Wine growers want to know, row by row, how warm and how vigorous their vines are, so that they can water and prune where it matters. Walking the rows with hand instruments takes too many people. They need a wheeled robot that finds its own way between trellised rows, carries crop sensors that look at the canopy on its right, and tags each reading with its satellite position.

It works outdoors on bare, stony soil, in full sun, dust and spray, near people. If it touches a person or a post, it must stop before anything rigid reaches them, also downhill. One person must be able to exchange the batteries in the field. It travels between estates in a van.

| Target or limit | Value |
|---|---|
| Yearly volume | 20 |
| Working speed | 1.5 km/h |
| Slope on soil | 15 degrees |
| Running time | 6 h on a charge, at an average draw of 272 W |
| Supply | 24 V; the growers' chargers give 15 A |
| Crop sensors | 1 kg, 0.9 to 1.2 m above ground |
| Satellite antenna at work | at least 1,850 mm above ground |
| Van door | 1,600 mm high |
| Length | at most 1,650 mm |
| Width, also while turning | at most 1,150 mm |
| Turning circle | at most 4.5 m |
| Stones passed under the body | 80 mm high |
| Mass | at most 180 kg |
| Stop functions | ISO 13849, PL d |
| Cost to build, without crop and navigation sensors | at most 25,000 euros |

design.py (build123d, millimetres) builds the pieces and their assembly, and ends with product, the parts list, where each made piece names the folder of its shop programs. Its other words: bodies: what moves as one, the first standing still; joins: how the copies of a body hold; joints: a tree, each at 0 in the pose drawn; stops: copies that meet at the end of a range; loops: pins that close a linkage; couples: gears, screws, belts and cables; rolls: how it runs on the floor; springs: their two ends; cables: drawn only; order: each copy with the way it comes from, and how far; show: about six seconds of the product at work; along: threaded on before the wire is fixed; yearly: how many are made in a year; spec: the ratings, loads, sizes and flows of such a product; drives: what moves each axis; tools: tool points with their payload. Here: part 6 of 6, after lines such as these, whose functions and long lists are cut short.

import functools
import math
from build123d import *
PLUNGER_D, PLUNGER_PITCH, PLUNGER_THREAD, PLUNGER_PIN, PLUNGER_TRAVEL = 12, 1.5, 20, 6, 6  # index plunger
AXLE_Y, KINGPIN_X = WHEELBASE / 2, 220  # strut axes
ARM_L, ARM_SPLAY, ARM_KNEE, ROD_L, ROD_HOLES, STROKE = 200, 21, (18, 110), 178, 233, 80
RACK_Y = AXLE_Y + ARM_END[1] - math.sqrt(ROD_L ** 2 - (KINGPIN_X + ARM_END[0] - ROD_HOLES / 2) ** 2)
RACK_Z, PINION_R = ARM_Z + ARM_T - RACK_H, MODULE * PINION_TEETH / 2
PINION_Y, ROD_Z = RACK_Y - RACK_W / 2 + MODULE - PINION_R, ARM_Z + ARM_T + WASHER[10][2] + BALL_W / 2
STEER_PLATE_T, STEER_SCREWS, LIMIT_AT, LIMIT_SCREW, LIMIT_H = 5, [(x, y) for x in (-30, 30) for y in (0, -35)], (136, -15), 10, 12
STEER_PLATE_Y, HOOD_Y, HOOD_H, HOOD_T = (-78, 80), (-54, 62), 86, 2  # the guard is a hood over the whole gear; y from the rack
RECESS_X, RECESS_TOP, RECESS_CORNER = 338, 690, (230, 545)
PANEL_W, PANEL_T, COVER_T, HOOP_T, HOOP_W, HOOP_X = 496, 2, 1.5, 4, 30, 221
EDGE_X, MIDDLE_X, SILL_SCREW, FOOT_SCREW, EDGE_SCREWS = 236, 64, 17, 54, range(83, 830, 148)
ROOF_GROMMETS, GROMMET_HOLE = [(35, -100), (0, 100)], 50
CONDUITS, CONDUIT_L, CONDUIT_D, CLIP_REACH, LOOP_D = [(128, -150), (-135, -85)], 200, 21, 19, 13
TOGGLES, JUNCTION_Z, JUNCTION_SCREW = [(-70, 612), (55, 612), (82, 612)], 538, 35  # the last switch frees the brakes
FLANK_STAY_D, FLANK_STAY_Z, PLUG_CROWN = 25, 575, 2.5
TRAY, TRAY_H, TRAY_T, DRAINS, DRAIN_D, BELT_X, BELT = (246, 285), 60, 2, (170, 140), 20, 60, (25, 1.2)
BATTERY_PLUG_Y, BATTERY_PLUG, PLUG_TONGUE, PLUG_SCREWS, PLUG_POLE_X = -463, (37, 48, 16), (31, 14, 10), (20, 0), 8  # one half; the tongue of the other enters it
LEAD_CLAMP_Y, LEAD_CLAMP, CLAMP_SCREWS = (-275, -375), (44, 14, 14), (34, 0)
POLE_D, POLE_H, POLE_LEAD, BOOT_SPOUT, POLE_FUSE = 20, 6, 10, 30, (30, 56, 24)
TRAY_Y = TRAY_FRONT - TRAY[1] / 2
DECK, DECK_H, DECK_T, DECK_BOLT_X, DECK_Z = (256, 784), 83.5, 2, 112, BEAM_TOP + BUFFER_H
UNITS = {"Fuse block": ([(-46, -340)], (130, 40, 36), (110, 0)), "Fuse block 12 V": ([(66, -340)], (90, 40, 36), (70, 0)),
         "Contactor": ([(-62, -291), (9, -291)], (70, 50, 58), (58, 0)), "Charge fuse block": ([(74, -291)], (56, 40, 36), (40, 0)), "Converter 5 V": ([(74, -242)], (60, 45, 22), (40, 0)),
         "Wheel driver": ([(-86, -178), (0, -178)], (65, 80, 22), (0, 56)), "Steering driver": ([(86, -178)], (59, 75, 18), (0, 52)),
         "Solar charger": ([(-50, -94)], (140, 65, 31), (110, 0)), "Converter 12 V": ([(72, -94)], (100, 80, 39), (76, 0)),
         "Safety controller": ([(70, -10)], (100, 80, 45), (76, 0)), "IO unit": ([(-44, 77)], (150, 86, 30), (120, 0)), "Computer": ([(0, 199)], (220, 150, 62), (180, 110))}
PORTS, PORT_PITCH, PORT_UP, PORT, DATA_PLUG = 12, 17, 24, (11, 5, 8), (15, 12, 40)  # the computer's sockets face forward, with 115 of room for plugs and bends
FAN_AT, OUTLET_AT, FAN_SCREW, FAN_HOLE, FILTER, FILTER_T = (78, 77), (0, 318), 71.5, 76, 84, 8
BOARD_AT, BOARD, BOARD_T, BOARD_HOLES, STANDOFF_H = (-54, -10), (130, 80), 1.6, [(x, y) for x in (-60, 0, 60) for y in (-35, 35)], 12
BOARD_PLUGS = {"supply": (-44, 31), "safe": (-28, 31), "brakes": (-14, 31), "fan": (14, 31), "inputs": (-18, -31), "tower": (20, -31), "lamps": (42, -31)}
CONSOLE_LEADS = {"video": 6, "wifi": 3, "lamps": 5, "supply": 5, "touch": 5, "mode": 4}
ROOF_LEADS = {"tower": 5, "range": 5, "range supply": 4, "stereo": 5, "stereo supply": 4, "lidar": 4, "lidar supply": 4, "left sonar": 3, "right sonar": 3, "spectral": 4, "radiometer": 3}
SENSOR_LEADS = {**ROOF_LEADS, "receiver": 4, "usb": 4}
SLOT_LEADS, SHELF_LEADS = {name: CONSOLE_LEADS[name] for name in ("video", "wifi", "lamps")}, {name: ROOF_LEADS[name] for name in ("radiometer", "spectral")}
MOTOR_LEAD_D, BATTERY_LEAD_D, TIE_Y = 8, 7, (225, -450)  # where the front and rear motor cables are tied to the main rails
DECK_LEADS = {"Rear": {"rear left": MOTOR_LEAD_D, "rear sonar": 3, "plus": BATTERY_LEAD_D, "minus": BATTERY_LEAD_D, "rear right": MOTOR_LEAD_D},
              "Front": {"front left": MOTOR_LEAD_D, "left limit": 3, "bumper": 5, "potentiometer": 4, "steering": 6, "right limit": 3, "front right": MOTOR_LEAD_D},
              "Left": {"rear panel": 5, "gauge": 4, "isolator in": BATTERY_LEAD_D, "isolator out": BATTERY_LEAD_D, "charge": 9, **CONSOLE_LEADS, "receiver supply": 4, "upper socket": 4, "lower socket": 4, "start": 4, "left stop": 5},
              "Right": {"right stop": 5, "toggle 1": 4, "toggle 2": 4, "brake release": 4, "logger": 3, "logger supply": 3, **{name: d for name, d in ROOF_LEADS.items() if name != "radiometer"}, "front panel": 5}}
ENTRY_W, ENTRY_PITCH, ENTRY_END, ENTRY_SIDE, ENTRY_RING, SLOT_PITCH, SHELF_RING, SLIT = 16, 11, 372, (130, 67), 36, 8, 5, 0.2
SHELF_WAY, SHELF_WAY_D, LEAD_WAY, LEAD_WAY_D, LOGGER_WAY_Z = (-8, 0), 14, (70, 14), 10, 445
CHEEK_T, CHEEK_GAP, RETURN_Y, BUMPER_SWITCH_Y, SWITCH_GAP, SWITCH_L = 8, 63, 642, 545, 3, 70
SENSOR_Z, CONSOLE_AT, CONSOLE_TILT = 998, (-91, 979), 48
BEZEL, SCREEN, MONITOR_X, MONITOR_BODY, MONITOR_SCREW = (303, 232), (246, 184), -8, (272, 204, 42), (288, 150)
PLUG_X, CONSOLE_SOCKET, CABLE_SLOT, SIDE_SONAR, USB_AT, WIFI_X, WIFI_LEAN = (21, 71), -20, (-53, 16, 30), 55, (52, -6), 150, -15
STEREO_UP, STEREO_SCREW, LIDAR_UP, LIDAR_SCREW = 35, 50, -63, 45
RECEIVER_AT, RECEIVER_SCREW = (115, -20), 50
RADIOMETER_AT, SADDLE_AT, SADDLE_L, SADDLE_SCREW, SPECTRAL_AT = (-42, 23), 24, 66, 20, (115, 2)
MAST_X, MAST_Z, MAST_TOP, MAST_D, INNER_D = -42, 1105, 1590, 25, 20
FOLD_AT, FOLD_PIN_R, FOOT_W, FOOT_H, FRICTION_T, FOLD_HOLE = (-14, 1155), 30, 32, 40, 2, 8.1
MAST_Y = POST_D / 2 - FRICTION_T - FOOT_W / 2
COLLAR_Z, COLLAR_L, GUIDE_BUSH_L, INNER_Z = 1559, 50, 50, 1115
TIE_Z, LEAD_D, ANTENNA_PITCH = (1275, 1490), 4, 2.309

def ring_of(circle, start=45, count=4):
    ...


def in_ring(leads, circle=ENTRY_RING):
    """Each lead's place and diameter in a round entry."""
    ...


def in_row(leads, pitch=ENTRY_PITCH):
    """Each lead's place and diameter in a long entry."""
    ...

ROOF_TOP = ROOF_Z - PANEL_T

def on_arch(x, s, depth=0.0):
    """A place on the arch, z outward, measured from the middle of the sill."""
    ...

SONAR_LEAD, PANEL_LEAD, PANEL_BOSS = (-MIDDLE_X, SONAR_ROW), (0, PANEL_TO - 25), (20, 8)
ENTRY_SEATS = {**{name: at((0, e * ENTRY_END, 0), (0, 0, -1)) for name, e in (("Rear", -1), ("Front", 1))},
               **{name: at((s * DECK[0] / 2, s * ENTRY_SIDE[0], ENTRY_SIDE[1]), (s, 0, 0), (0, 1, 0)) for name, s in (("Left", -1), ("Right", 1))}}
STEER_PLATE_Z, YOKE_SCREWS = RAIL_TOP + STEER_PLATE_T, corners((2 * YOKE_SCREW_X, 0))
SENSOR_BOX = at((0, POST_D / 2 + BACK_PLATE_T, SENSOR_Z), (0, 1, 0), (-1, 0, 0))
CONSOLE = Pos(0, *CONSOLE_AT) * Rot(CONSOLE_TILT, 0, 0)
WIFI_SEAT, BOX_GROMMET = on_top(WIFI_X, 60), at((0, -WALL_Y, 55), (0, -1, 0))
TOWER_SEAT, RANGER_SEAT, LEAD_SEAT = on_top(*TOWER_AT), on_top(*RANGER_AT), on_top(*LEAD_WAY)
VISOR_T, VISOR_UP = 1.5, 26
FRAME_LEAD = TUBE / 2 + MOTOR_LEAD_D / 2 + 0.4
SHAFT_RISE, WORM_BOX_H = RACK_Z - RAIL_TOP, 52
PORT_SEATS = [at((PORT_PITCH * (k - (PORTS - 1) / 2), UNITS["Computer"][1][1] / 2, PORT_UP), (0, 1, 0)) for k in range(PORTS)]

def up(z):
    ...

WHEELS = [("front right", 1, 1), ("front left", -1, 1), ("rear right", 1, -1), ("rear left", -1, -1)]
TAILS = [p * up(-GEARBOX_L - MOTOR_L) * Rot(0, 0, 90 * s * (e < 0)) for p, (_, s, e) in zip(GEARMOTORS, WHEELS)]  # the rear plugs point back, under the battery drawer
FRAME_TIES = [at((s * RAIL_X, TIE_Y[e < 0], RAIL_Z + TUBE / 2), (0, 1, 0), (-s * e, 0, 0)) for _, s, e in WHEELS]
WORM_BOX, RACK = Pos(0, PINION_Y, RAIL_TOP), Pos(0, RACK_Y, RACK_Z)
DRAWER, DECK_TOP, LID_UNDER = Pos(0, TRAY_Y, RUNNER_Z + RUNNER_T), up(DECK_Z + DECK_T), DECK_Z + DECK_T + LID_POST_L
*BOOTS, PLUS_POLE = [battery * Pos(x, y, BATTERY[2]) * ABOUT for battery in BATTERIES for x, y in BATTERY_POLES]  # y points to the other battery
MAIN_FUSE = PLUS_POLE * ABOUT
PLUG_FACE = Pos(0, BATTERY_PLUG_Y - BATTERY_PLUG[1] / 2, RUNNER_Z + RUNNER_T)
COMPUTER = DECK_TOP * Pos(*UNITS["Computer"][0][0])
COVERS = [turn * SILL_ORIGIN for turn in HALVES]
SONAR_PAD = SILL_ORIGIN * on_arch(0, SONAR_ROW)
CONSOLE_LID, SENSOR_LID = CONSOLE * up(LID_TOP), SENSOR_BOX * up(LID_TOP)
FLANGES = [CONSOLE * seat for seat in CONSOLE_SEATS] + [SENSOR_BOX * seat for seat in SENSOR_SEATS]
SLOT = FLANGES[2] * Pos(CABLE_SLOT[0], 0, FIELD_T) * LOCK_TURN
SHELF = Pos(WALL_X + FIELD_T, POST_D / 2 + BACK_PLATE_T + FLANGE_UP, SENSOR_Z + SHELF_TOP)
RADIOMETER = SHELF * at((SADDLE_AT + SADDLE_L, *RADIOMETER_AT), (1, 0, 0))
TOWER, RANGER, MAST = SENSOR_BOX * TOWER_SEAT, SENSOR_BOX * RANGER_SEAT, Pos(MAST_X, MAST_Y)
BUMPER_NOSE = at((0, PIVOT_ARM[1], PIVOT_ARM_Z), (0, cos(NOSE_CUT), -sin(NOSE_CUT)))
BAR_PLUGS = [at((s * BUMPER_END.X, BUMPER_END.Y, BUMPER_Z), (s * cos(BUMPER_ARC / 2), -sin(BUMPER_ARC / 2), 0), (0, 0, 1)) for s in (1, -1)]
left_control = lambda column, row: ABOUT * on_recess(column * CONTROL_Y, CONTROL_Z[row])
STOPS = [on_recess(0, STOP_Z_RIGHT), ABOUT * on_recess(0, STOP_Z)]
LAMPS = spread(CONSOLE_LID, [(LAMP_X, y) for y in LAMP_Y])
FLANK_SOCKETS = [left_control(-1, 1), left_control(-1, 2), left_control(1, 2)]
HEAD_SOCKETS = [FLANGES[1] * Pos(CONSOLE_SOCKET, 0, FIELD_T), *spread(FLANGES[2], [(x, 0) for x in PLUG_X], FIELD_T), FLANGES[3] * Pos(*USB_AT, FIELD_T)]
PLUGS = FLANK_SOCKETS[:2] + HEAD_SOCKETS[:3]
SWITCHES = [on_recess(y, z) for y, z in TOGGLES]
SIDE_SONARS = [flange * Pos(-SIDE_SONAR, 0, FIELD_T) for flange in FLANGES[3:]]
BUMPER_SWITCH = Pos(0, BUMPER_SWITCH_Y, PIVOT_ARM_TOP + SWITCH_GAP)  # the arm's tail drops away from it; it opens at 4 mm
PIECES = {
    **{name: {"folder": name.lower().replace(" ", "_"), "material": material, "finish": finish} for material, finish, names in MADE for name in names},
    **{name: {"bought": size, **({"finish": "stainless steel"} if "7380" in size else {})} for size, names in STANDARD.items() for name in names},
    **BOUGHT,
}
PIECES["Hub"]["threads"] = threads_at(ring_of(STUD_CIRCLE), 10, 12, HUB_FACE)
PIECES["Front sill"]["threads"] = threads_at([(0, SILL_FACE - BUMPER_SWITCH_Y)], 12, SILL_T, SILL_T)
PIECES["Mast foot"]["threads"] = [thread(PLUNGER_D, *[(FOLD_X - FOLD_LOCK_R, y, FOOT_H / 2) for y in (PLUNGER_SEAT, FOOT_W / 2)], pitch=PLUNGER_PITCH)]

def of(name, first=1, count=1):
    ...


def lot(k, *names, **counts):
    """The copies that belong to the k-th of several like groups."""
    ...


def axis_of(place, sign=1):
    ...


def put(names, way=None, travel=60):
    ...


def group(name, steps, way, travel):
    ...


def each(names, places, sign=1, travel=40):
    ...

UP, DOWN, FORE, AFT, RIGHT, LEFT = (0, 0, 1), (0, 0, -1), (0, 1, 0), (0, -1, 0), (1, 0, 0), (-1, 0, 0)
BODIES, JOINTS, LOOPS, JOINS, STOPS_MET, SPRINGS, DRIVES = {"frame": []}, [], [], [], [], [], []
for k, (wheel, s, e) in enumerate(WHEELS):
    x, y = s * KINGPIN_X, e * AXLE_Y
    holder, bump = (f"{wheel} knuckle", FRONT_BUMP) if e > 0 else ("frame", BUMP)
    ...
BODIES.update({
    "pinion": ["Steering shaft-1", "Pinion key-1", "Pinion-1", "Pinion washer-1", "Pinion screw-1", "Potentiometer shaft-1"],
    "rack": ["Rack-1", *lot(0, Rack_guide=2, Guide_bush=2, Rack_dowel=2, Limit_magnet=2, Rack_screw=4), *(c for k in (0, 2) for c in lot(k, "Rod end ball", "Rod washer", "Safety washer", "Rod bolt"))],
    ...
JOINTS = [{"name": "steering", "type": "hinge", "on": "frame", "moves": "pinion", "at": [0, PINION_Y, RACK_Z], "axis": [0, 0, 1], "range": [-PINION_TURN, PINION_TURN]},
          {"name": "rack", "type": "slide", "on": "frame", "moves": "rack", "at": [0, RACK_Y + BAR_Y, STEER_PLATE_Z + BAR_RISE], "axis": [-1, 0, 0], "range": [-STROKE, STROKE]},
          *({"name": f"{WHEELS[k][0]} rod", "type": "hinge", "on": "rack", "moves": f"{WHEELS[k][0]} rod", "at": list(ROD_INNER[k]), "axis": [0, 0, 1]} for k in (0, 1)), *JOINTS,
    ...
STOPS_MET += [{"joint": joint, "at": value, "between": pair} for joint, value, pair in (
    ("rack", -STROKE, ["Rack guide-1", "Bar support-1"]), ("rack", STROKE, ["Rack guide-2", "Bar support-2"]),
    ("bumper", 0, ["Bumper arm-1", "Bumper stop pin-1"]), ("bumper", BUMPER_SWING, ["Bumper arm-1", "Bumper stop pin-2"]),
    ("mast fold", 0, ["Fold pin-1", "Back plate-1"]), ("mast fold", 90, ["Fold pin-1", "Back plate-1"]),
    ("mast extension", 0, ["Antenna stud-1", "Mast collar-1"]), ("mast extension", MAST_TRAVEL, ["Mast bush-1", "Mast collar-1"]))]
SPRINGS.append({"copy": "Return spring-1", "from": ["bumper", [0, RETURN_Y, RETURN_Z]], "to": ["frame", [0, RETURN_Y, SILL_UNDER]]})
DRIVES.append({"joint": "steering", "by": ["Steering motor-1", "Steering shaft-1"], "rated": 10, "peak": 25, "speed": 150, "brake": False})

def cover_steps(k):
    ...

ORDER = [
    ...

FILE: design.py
    # The head is wired while the electronics box and both ends of the shell are open.
    put(of("Computer plug", 1, PORTS), FORE, 15),
    {"group": "deck lid", "steps": [put("Deck lid-1"), put(of("Hatch standoff", 1, 4), DOWN, 20), put("Lid gasket-1", DOWN, 20)]}, {"put": ["@deck lid"], "path": [[0, 0, 14], [0, -850, 0]]},
    put(of("Deck screw", 1, 4), UP, 20), *group("fuse hatch", [put("Fuse hatch-1"), put("Hatch gasket-1", DOWN, 15)], UP, 20), put(of("Hatch screw", 1, 4), UP, 15),
    *group("battery drawer", [put("Battery tray-1"), put("Tray handle-1", DOWN, 20), put("Tray lug-1", RIGHT, 20), put("Tray lug-2", LEFT, 20), put("Tray liner-1", UP, 60),
                              put(["Battery plug-1", *of("Lead clamp", 1, 2)], UP, 20), put(of("Battery plug screw", 1, 2) + of("Lead clamp screw", 1, 4), DOWN, 20),
                              put("Battery-1", UP, 75), put("Battery-2", UP, 75), {"put": of("Battery strap", 1, 2), "in_place": "tied"}, put(["Main fuse-1", *of("Pole boot", 1, 3)], UP, 30)], AFT, 850),
    put(of("Drawer stop screw", 1, 2), UP, 30), put("Drawer screw-1", UP, 20), put("Supply plug-1", AFT, 25), *cover_steps(0), *cover_steps(1),
    put(of("Bumper stop pin", 1, 2), RIGHT, 100), put(of("Stop nut", 1, 2), LEFT, 30), put("Return spring-1", DOWN, 70),
    {"group": "bumper", "steps": [put("Bumper arm-1"), put("Pivot bush-1", DOWN, 30), put("Bumper cap-1", axis_of(BUMPER_NOSE), 20), put("Bumper stay-1", UP), put("Bumper bar-1", UP), put("Pivot liner-1", RIGHT, 20), put("Pivot liner-2", LEFT, 20),
                                  *each(of("Bar plug", 1, 2), BAR_PLUGS), put("Spring seat screw-1", DOWN, 25), put("Spring seat nut-1", UP, 40)]},
    {"put": ["@bumper"], "path": [[0, 0, -45], [0, 250, 0]]}, put("Pivot bolt-1", RIGHT, 100), put("Pivot nut-1", LEFT, 30),
    *[step for k, (wheel, s, _) in enumerate(WHEELS) for step in (put(lot(k, "Rim", "Tyre"), (s, 0, 0), 190), put(lot(k, Wheel_nut=4), (s, 0, 0), 40))],
]


# ---- Wiring
def cable(d, finish, *route, bend=4.5):
    """A cable along a row of corners, bent at so many diameters. A body's name in the row holds for the corners after it."""
    body, bodies, points = "frame", [], []
    for item in route:
        if isinstance(item, str):
            body = item
        else:
            bodies.append(body)
            points.append(Vector(item))
    legs = [b - a for a, b in zip(points, points[1:])]
    through = [(bodies[0], points[0], legs[0])]
    for k in range(1, len(legs)):
        room = min(legs[j].length / (1 if j in (0, len(legs) - 1) else 2) for j in (k - 1, k))
        back = min(bend * d * math.tan(math.radians(legs[k - 1].get_angle(legs[k]) / 2)) + 1, room)
        through += [(bodies[k], points[k] + legs[j].normalized() * s * back, legs[j]) for j, s in ((k - 1, -1), (k, 1))]
    through.append((bodies[-1], points[-1], legs[-1]))
    kept = through[:1] + [b for a, b in zip(through, through[1:]) if (b[1] - a[1]).length > 0.5]
    return {"d": d, "finish": f"{finish} rubber", "through": [[b, [round(v, 2) for v in p], [round(v, 3) for v in way.normalized()]] for b, p, way in kept]}


def spot(place, *point):
    return (place * Pos(*point)).position


def terminal(name, x, side=1, k=0):
    """A point on a unit's front (1) or rear (-1) terminal strip, or on its studs (0)."""
    spots, size, _ = UNITS[name]
    return spot(DECK_TOP, spots[k][0] + x, spots[k][1] + side * (size[1] / 2 - 7), size[2])


def board_plug(name):
    return spot(Pos(*BOARD_AT, DECK_Z + STANDOFF_H + BOARD_T), *BOARD_PLUGS[name], 0)


def over(end, z):
    """The last corners of a cable that drops onto a terminal, or onto the run to a plug."""
    run = end if isinstance(end, list) else [end]
    return (run[0].X, run[0].Y, z), *run


def hop(a, b, z):
    return a, (a.X, a.Y, z), *over(b, z)


def way_in(name, end, z):
    """Through the lead's hole in the floor or a wall of the electronics box, and over to a terminal."""
    side = next(side for side, leads in DECK_LEADS.items() if name in leads)
    hole = up(DECK_Z) * ENTRY_SEATS[side] * Pos(in_row(DECK_LEADS[side])[name][0])
    outside, inside = (88, z - DECK_Z) if side in ("Rear", "Front") else (62, 36)
    return spot(hole, 0, 0, outside), spot(hole, 0, 0, -inside), *over(end, z)


def from_above(start, way):
    """Down to the room between the roof and the box's lid, and round to a wall's entry."""
    return (start.X, start.Y, LOFT), (way[0].X, way[0].Y, LOFT), *way


def through_roof(k, name, high, way):
    hole = Vector(ROOF_GROMMETS[k]) + Vector(in_ring((CONSOLE_LEADS, ROOF_LEADS)[k])[name][0])
    return (hole.X, hole.Y, high), *from_above(hole, way)


def box_mouth(name):
    (x, y), _ = in_ring(SENSOR_LEADS)[name]
    return spot(SENSOR_BOX * BOX_GROMMET, -x, y, 0)


def sensor_lead(name, finish, start, high, way):
    """Through the sensor box, out of its floor and down through the roof."""
    mouth = box_mouth(name)
    return cable(ROOF_LEADS[name], finish, *start, (mouth.X, mouth.Y, high), mouth - Vector(0, 0, 20), *through_roof(1, name, ROOF_TOP + 20, way))


def console_lead(name, finish, start, end, z):
    return cable(CONSOLE_LEADS[name], finish, *start, *through_roof(0, name, ROOF_TOP + 42, way_in(name, end, z)))


def from_slot(name):
    (v, _), _ = in_row(SLOT_LEADS, SLOT_PITCH)[name]
    return spot(SLOT, v, 0, -48), spot(SLOT, v, 0, 52 - v), (CABLE_SLOT[0] + 30, -130 - v, ROOF_TOP + 44 + v)


def into_flange(name, outside):
    return [spot(FLANGES[4] * Pos(SHELF_WAY), *in_ring(SHELF_LEADS, SHELF_RING)[name][0], z) for z in (outside, -40)]


def flank_lead(plug, name, dy, *inside):
    """From a socket on the left flank, over the shell and through the conduit, up into the sensor box."""
    y, mouth = CONDUITS[1][1] + dy, box_mouth(name)
    return cable(SENSOR_LEADS[name], "black", spot(plug, 0, 0, 50), spot(plug, 0, 0, 74 + dy), (-404, -125 + 2 * dy, 636), (-284, -235 + 2 * dy, ROOF_TOP + 8), (-275, y, CONDUIT_Z), (-8, y, CONDUIT_Z),
                 (-34, -20, ROOF_TOP + 45), (mouth.X, mouth.Y, ROOF_TOP + 35), (mouth.X, mouth.Y, inside[0].Z), *inside, bend=6)


def motor_lead(k):
    """Motor, brake and encoder cores in one chain cable; it hangs in a loop between the carrier and a tie on the frame.
    A front loop is 375 long; full lock at full droop takes under 290."""
    wheel, s, e = WHEELS[k]
    plug, tie = spot(TAILS[k], 40, 0, -9), spot(FRAME_TIES[k], FRAME_LEAD, 0, 0)
    if e > 0:
        loop, run = [plug + Vector(0, 0, 55), plug + Vector(s * 55, 85, 55)], [tie + Vector(0, 140, 0), tie + Vector(0, -50, 0), (tie.X, tie.Y - 50, DECK_Z - 88)]
    else:
        loop, run = [plug + Vector(0, -45, 0), plug + Vector(s * 135, -130, 0)], [tie + Vector(0, -70, 0), tie + Vector(0, 45, 0), (tie.X, tie.Y + 45, 600)]
    way = way_in(wheel, terminal("Wheel driver", 20 * e, 1, s > 0), MID)
    return cable(MOTOR_LEAD_D, "orange", f"{wheel} carrier", plug, *loop, "frame", *run, way[0] + Vector(0, 0, 51 * (e < 0)), *way[1:])


def from_flank(name, place, depth, end, z, finish="black"):
    back, way = spot(place, 0, 0, -depth), way_in(name, end, z)
    x = math.copysign(KINGPIN_X + 20 - (back.Z - 500) / 6, back.X)
    past_stay = [(x, back.Y, FLANK_STAY_Z + 55)] * (back.Z < FLANK_STAY_Z)
    return cable({**DECK_LEADS["Left"], **DECK_LEADS["Right"]}[name], finish, back, (x, back.Y, back.Z), *past_stay, *way)


def to_logger(n):
    """From under the shell, through the right flank and up into the data logger."""
    (y, z), x = ring_of(3.6, 90, 3)[n], RECESS_X - 25
    return (200, 60, DECK_Z + ENTRY_SIDE[1]), (x, 24, 630), (x, 24, 500), (x, y, LOGGER_WAY_Z + z), (RECESS_X + 28, y, LOGGER_WAY_Z + z), (RECESS_X + 28, 14 * n - 14, JUNCTION_Z - 40)


SPOUTS, FUSE_OUT = [spot(boot, 0, BOOT_SPOUT, POLE_LEAD) for boot in BOOTS], spot(MAIN_FUSE, 0, POLE_FUSE[1] - POLE_FUSE[0] / 2, POLE_LEAD)
DRIVERS = [("Wheel driver", 0), ("Wheel driver", 1), ("Steering driver", 0)]
LOW, MID, HIGH, LOFT = DECK_Z + 69, DECK_Z + 75, DECK_Z + 83, DECK_Z + 112  # levels of the loom, in the box and over its lid
ISOLATOR, LEAD_Y = left_control(1, 0), MAST_Y - MAST_D / 2 - LEAD_D / 2 - 0.4
SOCKET_TIP = Vector(MAST_X, MAST_Y - 46, COLLAR_Z + COLLAR_L + 22)
ANTENNA_LOOP = [(0, -25, 0), (-20, -20, -50), (-60, -50, -65), (-145, -105, -90), (-125, -135, -150), (-70, -145, -175), (-40, -135, -135), (20, 20, -80)]
io, safety = lambda x, side=1: terminal("IO unit", x, side), lambda x, side=1: terminal("Safety controller", x, side)
computer = lambda n: [spot(COMPUTER * PORT_SEATS[n], 0, 0, DATA_PLUG[2] + z) for z in (25, 0)]
PLUS, MINUS, BATTERY_IN = terminal("Fuse block", -56, 0), terminal("Fuse block", 56, 0), terminal("Charge fuse block", -21, 0)
fused, fused_12 = lambda n: terminal("Fuse block", 12 * n - 42), lambda n: terminal("Fuse block 12 V", 12 * n - 24)
contactor, coil = lambda k, x: terminal("Contactor", x, 0, k), lambda k: terminal("Contactor", 0, -0.8, k) - Vector(0, 0, 8)
at_plug = lambda side, y: spot(PLUG_FACE, side * PLUG_POLE_X, y, BATTERY_PLUG[2] / 2)
to_plug = lambda side: (at_plug(side, LEAD_CLAMP_Y[0] + 50 - PLUG_FACE.position.Y), at_plug(side, BATTERY_PLUG[1]))
PLUG_TAIL, DROP_Y = PLUG_TONGUE[1] - BATTERY_PLUG[1], TRAY_Y - TRAY[1] / 2 - 45

CONDUIT_Z, monitor = ROOF_TOP + CONDUIT_D / 2 + 1, lambda x: (spot(CONSOLE_LID, x, -40, -MONITOR_BODY[2]), spot(CONSOLE, x, -40, 45))
MODE_LOOP = [spot(PLUGS[2], 0, 0, 50), spot(PLUGS[2], 0, 0, 90), *[Vector(x, CONDUITS[0][1], CONDUIT_Z + z) for x, z in ((322, 100), (272, 0), (CONDUITS[0][0] + CONDUIT_L / 2, 0))]]
CABLES = [
    # Battery, fuse, plug, isolator, contactors and drivers: 10 and 6 mm2, double-insulated as far as the box
    cable(BATTERY_LEAD_D, "black", SPOUTS[1], SPOUTS[2]),
    cable(BATTERY_LEAD_D, "red", FUSE_OUT, (FUSE_OUT.X, DROP_Y, FUSE_OUT.Z), *to_plug(-1)),
    cable(BATTERY_LEAD_D, "black", SPOUTS[0], SPOUTS[0] - Vector(0, 30, 0), (-35, TRAY_Y - 30, SPOUTS[0].Z), (-35, DROP_Y, SPOUTS[0].Z), *to_plug(1)),
    *[cable(BATTERY_LEAD_D, finish, at_plug(side, PLUG_TAIL), at_plug(side, PLUG_TAIL - 35), at_plug(side, PLUG_TAIL - 35) + Vector(0, 0, 100), *way_in(name, end, HIGH))
      for name, finish, side, end in (("plus", "red", -1, BATTERY_IN), ("minus", "black", 1, MINUS))],
    from_flank("isolator in", ISOLATOR * Pos(0, 4), 36, BATTERY_IN, MID, "red"),
    from_flank("isolator out", ISOLATOR * Pos(0, -4), 36, contactor(0, -18), HIGH, "red"),
    cable(6, "red", *hop(contactor(0, 18), contactor(1, -18), HIGH)),
    *[cable(5, "red", *hop(contactor(1, 18), terminal(name, -4, 1, k), HIGH)) for name, k in DRIVERS],
    *[cable(5, "black", *hop(MINUS, terminal(name, 4, 1, k), LOW)) for name, k in DRIVERS],
    cable(5, "red", *hop(contactor(0, -18), PLUS, HIGH)),
    *map(motor_lead, range(4)),
    # Branches, two cores each
    *[cable(d, "grey", *hop(fused(n), end, MID)) for n, (d, end) in enumerate(((8, terminal("Converter 12 V", -16)), (5, terminal("Converter 5 V", -8)), (5, board_plug("supply")), (5, safety(-38, -1))))],
    from_flank("gauge", left_control(1, 1), 36, fused(4), MID),
    cable(8, "grey", *hop(terminal("Converter 12 V", 12), terminal("Fuse block 12 V", 37, 0), HIGH)),
    cable(5, "grey", *hop(fused_12(0), computer(11), HIGH)),
    cable(4, "grey", *hop(terminal("Converter 5 V", 8), io(55), LOW)),
    # Charging, on the battery's side of the isolator
    cable(5, "black", *hop(MINUS, terminal("Charge fuse block", 21, 0), HIGH)),
    cable(6, "grey", *hop(terminal("Charge fuse block", -9), terminal("Solar charger", 18), MID)),
    from_flank("charge", FLANK_SOCKETS[2], 20, terminal("Charge fuse block", 9), MID, "grey"),
    *[cable(5, "black", start, *from_above(start, way_in(name, terminal("Solar charger", x), MID)))
      for cover, name, x in zip(COVERS, ("rear panel", "front panel"), (-24, -14)) for start in [spot(cover * on_arch(*PANEL_LEAD), 0, 0, -PANEL_T - PANEL_BOSS[1])]],
    # Steering and bumper
    cable(6, "black", spot(WORM_BOX, 24, -165, -31), spot(WORM_BOX, 24, -200, -31), (24, PINION_Y - 200, DECK_Z - 88), *way_in("steering", terminal("Steering driver", 16), LOW)),
    cable(4, "grey", spot(WORM_BOX, 0, 0, -WORM_BOX_H - 24), spot(WORM_BOX, 0, 0, -WORM_BOX_H - 45), (-15, 335, 387), (-15, 335, 510), *way_in("potentiometer", io(40), MID)),
    *[cable(3, "grey", (s * LIMIT_AT[0], RACK_Y + LIMIT_AT[1] - 6, STEER_PLATE_Z + 5), (s * LIMIT_AT[0], RACK_Y + STEER_PLATE_Y[0], STEER_PLATE_Z + 5), *way_in(name, terminal("Steering driver", 10 * s, -1), LOW))
      for s, name in ((1, "right limit"), (-1, "left limit"))],
    cable(5, "grey", spot(BUMPER_SWITCH, 0, 0, SWITCH_L), spot(BUMPER_SWITCH, 0, 0, 120), (-100, 500, 440), (-70, 345, 440), (-55, 345, 515), *way_in("bumper", safety(-38), MID)),
    # Control and safety wiring in the box
    cable(4, "black", *hop(io(-60, -1), computer(0), HIGH)),
    cable(5, "grey", *hop(io(-40, -1), board_plug("inputs"), LOW)),
    cable(4, "grey", *hop(io(20, -1), safety(30), LOW)),
    *[cable(4, "grey", *hop(safety(12 * k - 10, -1), coil(k), MID)) for k in (0, 1)],
    cable(4, "grey", *hop(safety(20, -1), board_plug("safe"), LOW)),
    *[cable(6, "grey", *hop(terminal("Wheel driver", -10, -1, k), safety(x, -1), MID)) for k, x in enumerate((-26, 34))],  # the encoders' signals and 5 V, two wheels in each
    *[cable(4, "grey", *hop(board_plug("brakes"), terminal("Wheel driver", 10, -1, k), LOW)) for k in (0, 1)],
    *[cable(4, "grey", *hop(io(-55 + 12 * n), terminal(name, 0, -1, k), MID)) for n, (name, k) in enumerate(DRIVERS)],
    cable(3, "red", *hop(board_plug("fan"), spot(DECK_TOP, FAN_AT[0] - 28, FAN_AT[1] - 37, 25), LOW)),
    # Controls on the flanks
    *[from_flank(*lead) for lead in (
        ("right stop", STOPS[0], 47, safety(-22), MID), ("left stop", STOPS[1], 47, safety(-6), MID), ("start", left_control(-1, 0), 36, safety(10), LOW),
        ("receiver supply", FLANK_SOCKETS[0] * Pos(0, 5), 20, fused_12(4), MID), ("upper socket", FLANK_SOCKETS[0], 20, computer(2), HIGH), ("lower socket", FLANK_SOCKETS[1], 20, computer(1), HIGH),
        *((name, switch, 26, end, MID) for name, switch, end in zip(("toggle 1", "toggle 2", "brake release"), SWITCHES, (io(20), fused_12(3), safety(41)))))],
    *[cable(3, "#9a9a9a", *to_logger(n)[:0:-1], *way_in(name, end, HIGH)) for n, (name, end) in enumerate((("logger", computer(10)), ("logger supply", fused_12(2))))],
    cable(3, "black", spot(SONAR_PAD, -14, 10, 12), spot(SONAR_PAD, -MIDDLE_X, 10, 12), spot(SONAR_PAD, -MIDDLE_X, 0, -4), spot(SONAR_PAD, -MIDDLE_X, 0, -50), *way_in("rear sonar", io(-50, -1), LOW)),
    # Console
    console_lead("video", "#9a9a9a", [*monitor(-40), *from_slot("video")], computer(3), HIGH),
    console_lead("wifi", "black", [spot(CONSOLE * WIFI_SEAT, 0, 0, -18), spot(CONSOLE, WIFI_X, 60, 40), *from_slot("wifi")], computer(4), HIGH),
    console_lead("lamps", "black", [spot(LAMPS[5], 0, 0, -36), spot(LAMPS[5], 0, 0, -70), *from_slot("lamps")], board_plug("lamps"), MID),
    *[cable(3, "black", *[spot(p, 0, 0, z) for p, z in ((lamp, -36), (lamp, -52 - 4 * n), (LAMPS[5], -52 - 4 * n), (LAMPS[5], -36))]) for n, lamp in enumerate(LAMPS[4:0:-1])],
    *[console_lead(name, finish, [spot(plug, 0, 0, 50), spot(plug, 0, 0, 82), (x, -185, ROOF_TOP + 34)], end, HIGH)
      for name, plug, finish, x, end in (("supply", PLUGS[3], "#c0281e", 45, fused_12(1)), ("touch", PLUGS[4], "black", 75, computer(5)))],
    cable(LOOP_D, "black", spot(PLUGS[4], 0, 0, 50), spot(PLUGS[4], 0, 0, 82), (75, -185, ROOF_TOP + 34), bend=2),  # the touch lead's corrugated sleeve, drawn smooth
    *[cable(4, "black", spot(plug, 0, 0, -20), spot(plug, 0, 0, -45), *monitor(x)[::-1]) for plug, x in zip(PLUGS[3:], PLUG_X)],
    cable(CONSOLE_LEADS["mode"], "#5a5a5a", *MODE_LOOP, bend=13),
    cable(LOOP_D, "black", (MODE_LOOP[2] + MODE_LOOP[3]) / 2, *MODE_LOOP[3:], bend=4),  # its corrugated sleeve, drawn smooth
    cable(CONSOLE_LEADS["mode"], "black", MODE_LOOP[-1], (-15, CONDUITS[0][1], CONDUIT_Z), (-15, -90, ROOF_TOP + 50), *through_roof(0, "mode", ROOF_TOP + 50, way_in("mode", io(10), MID))),
    cable(3, "black", spot(PLUGS[2], 0, 0, -20), spot(PLUGS[2], 0, 0, -42), spot(LAMPS[0], 0, 0, -70), spot(LAMPS[0], 0, 0, -36)),
    # Sensor box
    flank_lead(PLUGS[0], "receiver", -2.5, spot(SENSOR_BOX, RECEIVER_AT[0] - 40, 0, 30)),
    flank_lead(PLUGS[1], "usb", 2.5, spot(HEAD_SOCKETS[3], 0, 0, -55), spot(HEAD_SOCKETS[3], 0, 0, -20)),
    *[sensor_lead(name, finish, start, high, way_in(name, end, z)) for name, finish, start, high, end, z in (
        ("tower", "black", [spot(TOWER, 0, 0, 0), spot(TOWER, 0, 0, -50)], 1050, board_plug("tower"), MID),
        ("range", "#2e8b57", [spot(RANGER, -3, 0, 0), spot(RANGER, -3, 0, -40)], 1000, computer(6), HIGH),
        ("range supply", "black", [spot(RANGER, 3, 0, 0), spot(RANGER, 3, 0, -40)], 1000, fused(5), MID),
        ("stereo", "black", [spot(SENSOR_LID, -3, STEREO_UP, VISOR_T)], SENSOR_Z + STEREO_UP, computer(7), HIGH),
        ("stereo supply", "black", [spot(SENSOR_LID, 3, STEREO_UP, VISOR_T)], SENSOR_Z + STEREO_UP, fused_12(4), LOW),
        ("lidar", "black", [spot(SENSOR_LID, -3, LIDAR_UP, 0)], SENSOR_Z + LIDAR_UP, computer(8), HIGH),
        ("lidar supply", "black", [spot(SENSOR_LID, 3, LIDAR_UP, 0)], SENSOR_Z + LIDAR_UP, fused(6), MID),
        ("left sonar", "black", [spot(SIDE_SONARS[0], 0, 0, -17), spot(SIDE_SONARS[0], 0, 0, -26), (-150, 98, 943)], 920, io(-10), MID),
        ("right sonar", "black", [spot(SIDE_SONARS[1], 0, 0, -17)], SENSOR_Z - SIDE_SONAR, io(0), MID),
        ("spectral", "white", [spot(SHELF, SPECTRAL_AT[0] - 22, 2.5, -22), spot(SHELF, 50, 2.5, -22), *into_flange("spectral", 50)], 980, computer(9), HIGH))],
    sensor_lead("radiometer", "white", [spot(RADIOMETER, 0, 0, -40), spot(SHELF, 9, *RADIOMETER_AT), spot(SHELF, 9, RADIOMETER_AT[0], -70), spot(SHELF, 60, RADIOMETER_AT[0], -110), *into_flange("radiometer", 70)], 970,
                [Vector(p) for p in to_logger(2)]),
    # Antenna lead: 610 lie between the socket and the upper tie, of which the full extension takes 565; the loop behind the console pays out for the fold
    cable(LEAD_D, "#d9a58c", "antenna", SOCKET_TIP, *[SOCKET_TIP + Vector(p) for p in ANTENNA_LOOP],
          "mast", (MAST_X, LEAD_Y, TIE_Z[1] + 25), (MAST_X, LEAD_Y, FOLD_AT[1] + 60), "frame", (-115, -22, 1190), (-115, 14, 1110), (-115, 14, 985), (-160, 14, 985), (-160, 14, 1180),
          *[spot(SENSOR_BOX * LEAD_SEAT, 0, 0, z) for z in (48, -48)], *[spot(SENSOR_BOX, RECEIVER_AT[0], y, 20) for y in (80, RECEIVER_AT[1] + 70)], bend=9),
]

product = {
    "name": "VineScout vineyard monitoring robot",
    "yearly": 20,
    "pieces": PIECES,
    "bodies": BODIES,
    "joins": JOINS,
    "joints": JOINTS,
    "stops": STOPS_MET,
    "loops": LOOPS,
    "couples": [{"follows": "rack", "drive": "steering", "ratio": math.radians(PINION_R), "between": ["Rack-1", "Pinion-1"]}],
    "springs": SPRINGS,
    "drives": DRIVES,
    "rolls": {"along": [0, 1, 0], "wheels": [[f"{wheel} wheel", f"Tyre-{k + 1}"] for k, (wheel, _, _) in enumerate(WHEELS)]},
    "tools": [{"on": "Sensor shelf-1", "at": list(RADIOMETER.position), "payload_kg": 1}],
    # Rails: 24 V from two 12.8 V 68 Ah batteries in series, through a slow 50 A fuse on the plus pole, the drawer's plug and the 63 A isolator; every return ends on the fuse block's negative bus.
    #   24 V drives, 25 A, 52 A peak, through two contactors in series. From the fuse block, two cores each: 12 V converter (20 A; gives 30 A), 5 V converter (3 A; gives 5 A),
    #   relay board (3 A), safety controller (5 A), battery gauge (1 A), range camera (3 A), lidar (1 A).
    #   12 V, from its own fuse block: computer (7.5 A), monitor (3 A), data logger (1 A), stereo camera and receiver (2 A), and a spare way behind a toggle switch on the right flank (3 A).
    #   Charging, ahead of the isolator, so that the robot charges switched off: solar charger (10 A; two 64 W panels give 4.5 A), charge socket (20 A; the charger gives 15 A).
    # Wheel motors (5.5 A, 11 A peak): one 25 A channel each on the wheel drivers, by the orange cables, which also carry their brakes (0.25 A, relay K1) and encoders (to the drivers, and on to the safety controller, which feeds them even with the contactors open).
    #   At 38 N m a wheel the robot pulls 600 N, which climbs 15 degrees on soil with up to 171 kg.
    # Steering motor (3 A, 8 A peak): 12 A channel of the steering driver, black cable; its limit sensors on that driver, its potentiometer on the IO unit, grey cables.
    # Safety controller: two channels from each stop button, the bumper switch and the brake release switch; the four encoders, the contactors' mirror contacts, and a watchdog pulse
    #   from the IO unit, to which it reports. Its safe outputs feed both contactors' coils and the relay board's brake supply, so a stop cuts the drives and drops the brakes.
    #   It stops the robot above 0.42 m/s. It resets when the start button is let go; the robot then waits for an order from the console, and sounds its buzzer for 3 s.
    #   The bumper is never muted: after a reset with the bar still pressed, only reverse at up to 0.1 m/s is allowed, and 3 mm of forward travel at any wheel stops the robot again.
    #   The bar leads stay and shell by 59 mm or more and trips after 6. Stopping from 0.42 m/s, with 50 ms of delay, takes 36 on the level and 49 down 15 degrees.
    #   The brakes have no hand release. For pushing or towing they lift only while the release switch is held, with the contactors open, and drop above 0.1 m/s;
    #   with flat batteries the charge socket feeds them.
    # Stack light, console lamps and fan: outputs of the relay board, set by the IO unit. Sonars and mode switch: IO unit, 5 V. Radiometer: SDI-12 port of the data logger, 12 V.
    # Monitor: 12 V by the red lead, video and touch from the computer. Range and stereo cameras, lidar, receiver and logger: data to the computer. Multispectral camera: 5 V and data from it.
    # The receiver's 12 V and data meet in the upper socket on the left flank, and go on in one lead.
    # The leads of motors, panels and rear sonar have in-line plugs, drawn as plain cable
    "cables": CABLES,
    "order": ORDER,
    "show": [{"move": {"mast extension": 400}, "seconds": 0.8}, {"light": True, "seconds": 0.2},
             {"move": {"roll": 500, "front left suspension": 18, "rear right suspension": 15}, "seconds": 1.1},
             {"move": {"roll": 900, "front left suspension": 0, "rear right suspension": 0, "front right suspension": 15, "rear left suspension": 25}, "seconds": 0.9},
             {"move": {"roll": 1100, "steering": 180, "front right suspension": 0, "rear left suspension": 0}, "seconds": 1.2},
             {"move": {"roll": 1300, "steering": -90}, "seconds": 1.8}, {"move": {"steering": 0, "mast extension": 0, "mast lock": PLUNGER_TRAVEL}, "seconds": 0.7},
             {"move": {"mast fold": 90}, "seconds": 0.6}],
    "spec": {"grams": 176200, "volts": 24, "watts": 272, "run_hours": 6,
             "work": [{"drive": "steering", "by": "motor", "out": "rack", "travel": 2 * STROKE, "newtons": 400, "rated": 10000}]},
}
